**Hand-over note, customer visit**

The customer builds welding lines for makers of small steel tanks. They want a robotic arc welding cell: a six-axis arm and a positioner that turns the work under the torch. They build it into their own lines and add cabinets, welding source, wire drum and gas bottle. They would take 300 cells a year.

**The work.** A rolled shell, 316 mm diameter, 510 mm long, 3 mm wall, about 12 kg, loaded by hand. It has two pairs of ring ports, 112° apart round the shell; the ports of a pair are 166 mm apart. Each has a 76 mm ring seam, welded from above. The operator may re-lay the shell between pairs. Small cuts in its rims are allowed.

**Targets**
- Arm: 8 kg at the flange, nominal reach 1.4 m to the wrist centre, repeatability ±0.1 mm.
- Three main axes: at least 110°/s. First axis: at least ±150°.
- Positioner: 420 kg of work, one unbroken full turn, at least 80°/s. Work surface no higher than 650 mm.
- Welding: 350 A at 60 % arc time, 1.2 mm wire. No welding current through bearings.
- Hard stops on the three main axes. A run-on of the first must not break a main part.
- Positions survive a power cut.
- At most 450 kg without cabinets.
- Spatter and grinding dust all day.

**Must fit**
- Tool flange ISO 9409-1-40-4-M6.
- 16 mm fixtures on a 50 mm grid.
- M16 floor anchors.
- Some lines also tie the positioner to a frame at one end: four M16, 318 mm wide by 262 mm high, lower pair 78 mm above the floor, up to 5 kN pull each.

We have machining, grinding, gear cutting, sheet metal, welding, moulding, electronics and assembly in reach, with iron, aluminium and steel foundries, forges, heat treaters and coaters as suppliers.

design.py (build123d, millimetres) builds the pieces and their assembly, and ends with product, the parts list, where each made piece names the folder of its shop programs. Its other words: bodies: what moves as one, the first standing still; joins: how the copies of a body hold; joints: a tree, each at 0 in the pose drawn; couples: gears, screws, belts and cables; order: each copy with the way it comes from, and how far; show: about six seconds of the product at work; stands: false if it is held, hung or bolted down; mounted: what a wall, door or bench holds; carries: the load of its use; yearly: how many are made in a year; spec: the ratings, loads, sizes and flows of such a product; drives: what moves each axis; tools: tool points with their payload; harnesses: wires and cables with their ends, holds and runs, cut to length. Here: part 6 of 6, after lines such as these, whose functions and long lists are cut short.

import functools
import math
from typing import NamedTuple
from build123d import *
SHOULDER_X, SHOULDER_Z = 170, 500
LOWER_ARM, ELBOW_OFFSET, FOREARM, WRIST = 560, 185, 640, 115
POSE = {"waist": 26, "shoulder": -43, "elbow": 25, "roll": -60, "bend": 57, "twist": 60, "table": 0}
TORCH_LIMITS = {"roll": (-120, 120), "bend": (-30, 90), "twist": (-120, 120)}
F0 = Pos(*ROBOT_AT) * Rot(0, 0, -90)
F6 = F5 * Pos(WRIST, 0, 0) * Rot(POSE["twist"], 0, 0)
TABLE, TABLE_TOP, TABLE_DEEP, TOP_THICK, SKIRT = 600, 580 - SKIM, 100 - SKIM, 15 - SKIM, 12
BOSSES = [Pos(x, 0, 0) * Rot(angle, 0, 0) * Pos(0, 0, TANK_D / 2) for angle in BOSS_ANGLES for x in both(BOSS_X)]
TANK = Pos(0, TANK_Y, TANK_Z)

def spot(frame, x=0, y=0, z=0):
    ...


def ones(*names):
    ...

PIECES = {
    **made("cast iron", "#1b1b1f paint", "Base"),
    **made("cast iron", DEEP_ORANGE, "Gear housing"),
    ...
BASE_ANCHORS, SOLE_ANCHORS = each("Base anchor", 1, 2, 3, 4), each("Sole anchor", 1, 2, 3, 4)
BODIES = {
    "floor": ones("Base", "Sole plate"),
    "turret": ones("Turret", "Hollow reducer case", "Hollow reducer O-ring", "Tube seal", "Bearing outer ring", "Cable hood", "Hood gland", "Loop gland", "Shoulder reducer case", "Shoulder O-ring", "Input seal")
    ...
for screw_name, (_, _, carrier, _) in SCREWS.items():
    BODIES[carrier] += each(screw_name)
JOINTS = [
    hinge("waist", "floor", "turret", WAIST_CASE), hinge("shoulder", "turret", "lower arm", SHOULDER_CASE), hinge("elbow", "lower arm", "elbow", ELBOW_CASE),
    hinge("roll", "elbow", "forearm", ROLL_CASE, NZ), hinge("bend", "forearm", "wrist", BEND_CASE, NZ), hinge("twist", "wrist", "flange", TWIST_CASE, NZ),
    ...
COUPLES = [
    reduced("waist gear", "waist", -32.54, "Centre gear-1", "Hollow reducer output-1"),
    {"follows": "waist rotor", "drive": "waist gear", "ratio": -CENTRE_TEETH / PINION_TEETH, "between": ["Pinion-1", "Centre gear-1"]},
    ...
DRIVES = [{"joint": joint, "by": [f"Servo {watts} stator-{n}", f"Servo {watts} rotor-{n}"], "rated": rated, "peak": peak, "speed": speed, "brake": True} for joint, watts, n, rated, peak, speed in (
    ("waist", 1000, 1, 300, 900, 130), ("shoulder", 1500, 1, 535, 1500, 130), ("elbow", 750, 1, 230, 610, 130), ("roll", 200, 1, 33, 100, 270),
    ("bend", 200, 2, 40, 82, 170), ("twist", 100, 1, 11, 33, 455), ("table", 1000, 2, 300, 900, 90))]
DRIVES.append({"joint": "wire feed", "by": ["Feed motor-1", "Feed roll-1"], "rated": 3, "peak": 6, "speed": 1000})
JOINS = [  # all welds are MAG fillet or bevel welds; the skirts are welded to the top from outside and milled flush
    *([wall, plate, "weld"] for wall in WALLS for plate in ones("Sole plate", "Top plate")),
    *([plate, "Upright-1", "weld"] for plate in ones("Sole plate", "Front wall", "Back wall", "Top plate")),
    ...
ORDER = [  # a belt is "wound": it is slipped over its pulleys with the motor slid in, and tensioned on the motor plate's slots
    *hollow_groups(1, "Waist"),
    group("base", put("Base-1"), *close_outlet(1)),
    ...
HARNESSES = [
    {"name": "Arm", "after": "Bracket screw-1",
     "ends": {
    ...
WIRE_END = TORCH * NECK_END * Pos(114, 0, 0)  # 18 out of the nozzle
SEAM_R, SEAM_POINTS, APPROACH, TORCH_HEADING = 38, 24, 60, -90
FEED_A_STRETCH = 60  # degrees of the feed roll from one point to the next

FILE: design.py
def arm(wire_end):
    """The moves that bring the wire's end to a place, with x along the wire."""
    slope = lambda rise, run: math.degrees(math.atan2(rise, run))
    corner = lambda a, b, opposite: math.degrees(math.acos((a * a + b * b - opposite * opposite) / (2 * a * b)))
    flange = F0.inverse() * wire_end * WIRE_END.inverse()
    x, y, z = (flange * Pos(-WRIST, 0, 0)).position
    out, up = math.hypot(x, y) - SHOULDER_X, z - SHOULDER_Z
    span, forearm = math.hypot(out, up), math.hypot(FOREARM, ELBOW_OFFSET)
    angles = {"waist": slope(y, x), "shoulder": slope(out, up) - corner(LOWER_ARM, span, forearm), "elbow": 180 - corner(LOWER_ARM, forearm, span) - slope(FOREARM, ELBOW_OFFSET)}
    hand = Plane((Rot(0, 0, angles["waist"]) * Rot(0, angles["shoulder"] + angles["elbow"], 0)).inverse() * flange)
    angles.update(roll=slope(hand.x_dir.Y, -hand.x_dir.Z), bend=math.degrees(math.acos(hand.x_dir.X)), twist=slope(hand.y_dir.X, hand.z_dir.X))
    assert all(low <= angles[axis] <= high for axis, (low, high) in TORCH_LIMITS.items())
    return {axis: round(angle - POSE[axis], 2) for axis, angle in angles.items()}


def on_seam(boss, lean, table, side, back=0):
    """The torch stands on one side of a boss, and leans away from it."""
    foot = Rot(0, 0, table) * TANK * boss * Rot(0, 0, side - table) * Pos(SEAM_R, 0)
    return {**arm(foot * Rot(0, lean, 0) * Rot(0, 0, TORCH_HEADING - side) * Rot(0, 90, 0) * Pos(-back, 0, 0)), "table": table}


def weld_cycle():
    steps, fed = [], 0
    turn = [360 * k / SEAM_POINTS for k in range(SEAM_POINTS + 1)]
    for boss, lean, seconds, points in ((BOSSES[1], 30, 2.7, [(0, 30 + a) for a in turn]), (BOSSES[0], 45, 4, [(a, 30) for a in turn])):
        steps += [{"move": on_seam(boss, lean, *points[0], APPROACH), "seconds": 0.25}, {"move": on_seam(boss, lean, *points[0]), "seconds": 0.1}]
        for point in points[1:]:
            fed += FEED_A_STRETCH
            steps.append({"move": {**on_seam(boss, lean, *point), "wire feed": fed}, "seconds": seconds / SEAM_POINTS, "steady": True})
        steps.append({"move": on_seam(boss, lean, *points[-1], APPROACH), "seconds": 0.1})
    return steps + [{"move": arm(F6 * WIRE_END), "seconds": 0.25}]


SHOW = weld_cycle()

product = {
    "name": "Robotic arc welding cell with positioner",
    "yearly": 300,
    "pieces": PIECES,
    "bodies": BODIES,
    "joins": JOINS,
    "joints": JOINTS,
    "couples": COUPLES,
    "drives": DRIVES,
    "tools": [{"on": "Tool flange-1", "at": spot(F6), "payload_kg": 8}, {"on": "Table top-1", "at": [0, 0, TABLE_TOP], "payload_kg": 420}],
    "order": ORDER,
    "harnesses": HARNESSES,
    "show": SHOW,
    "carries": [{"on": ["Table top-1"], "newtons": 4200}],
    "stands": False,
    "mounted": ones("Base", "Sole plate") + BASE_ANCHORS + SOLE_ANCHORS,
    "spec": {"grams": 393000,
             "mates": [["Tool flange-1", "PCD 40"]]},
}
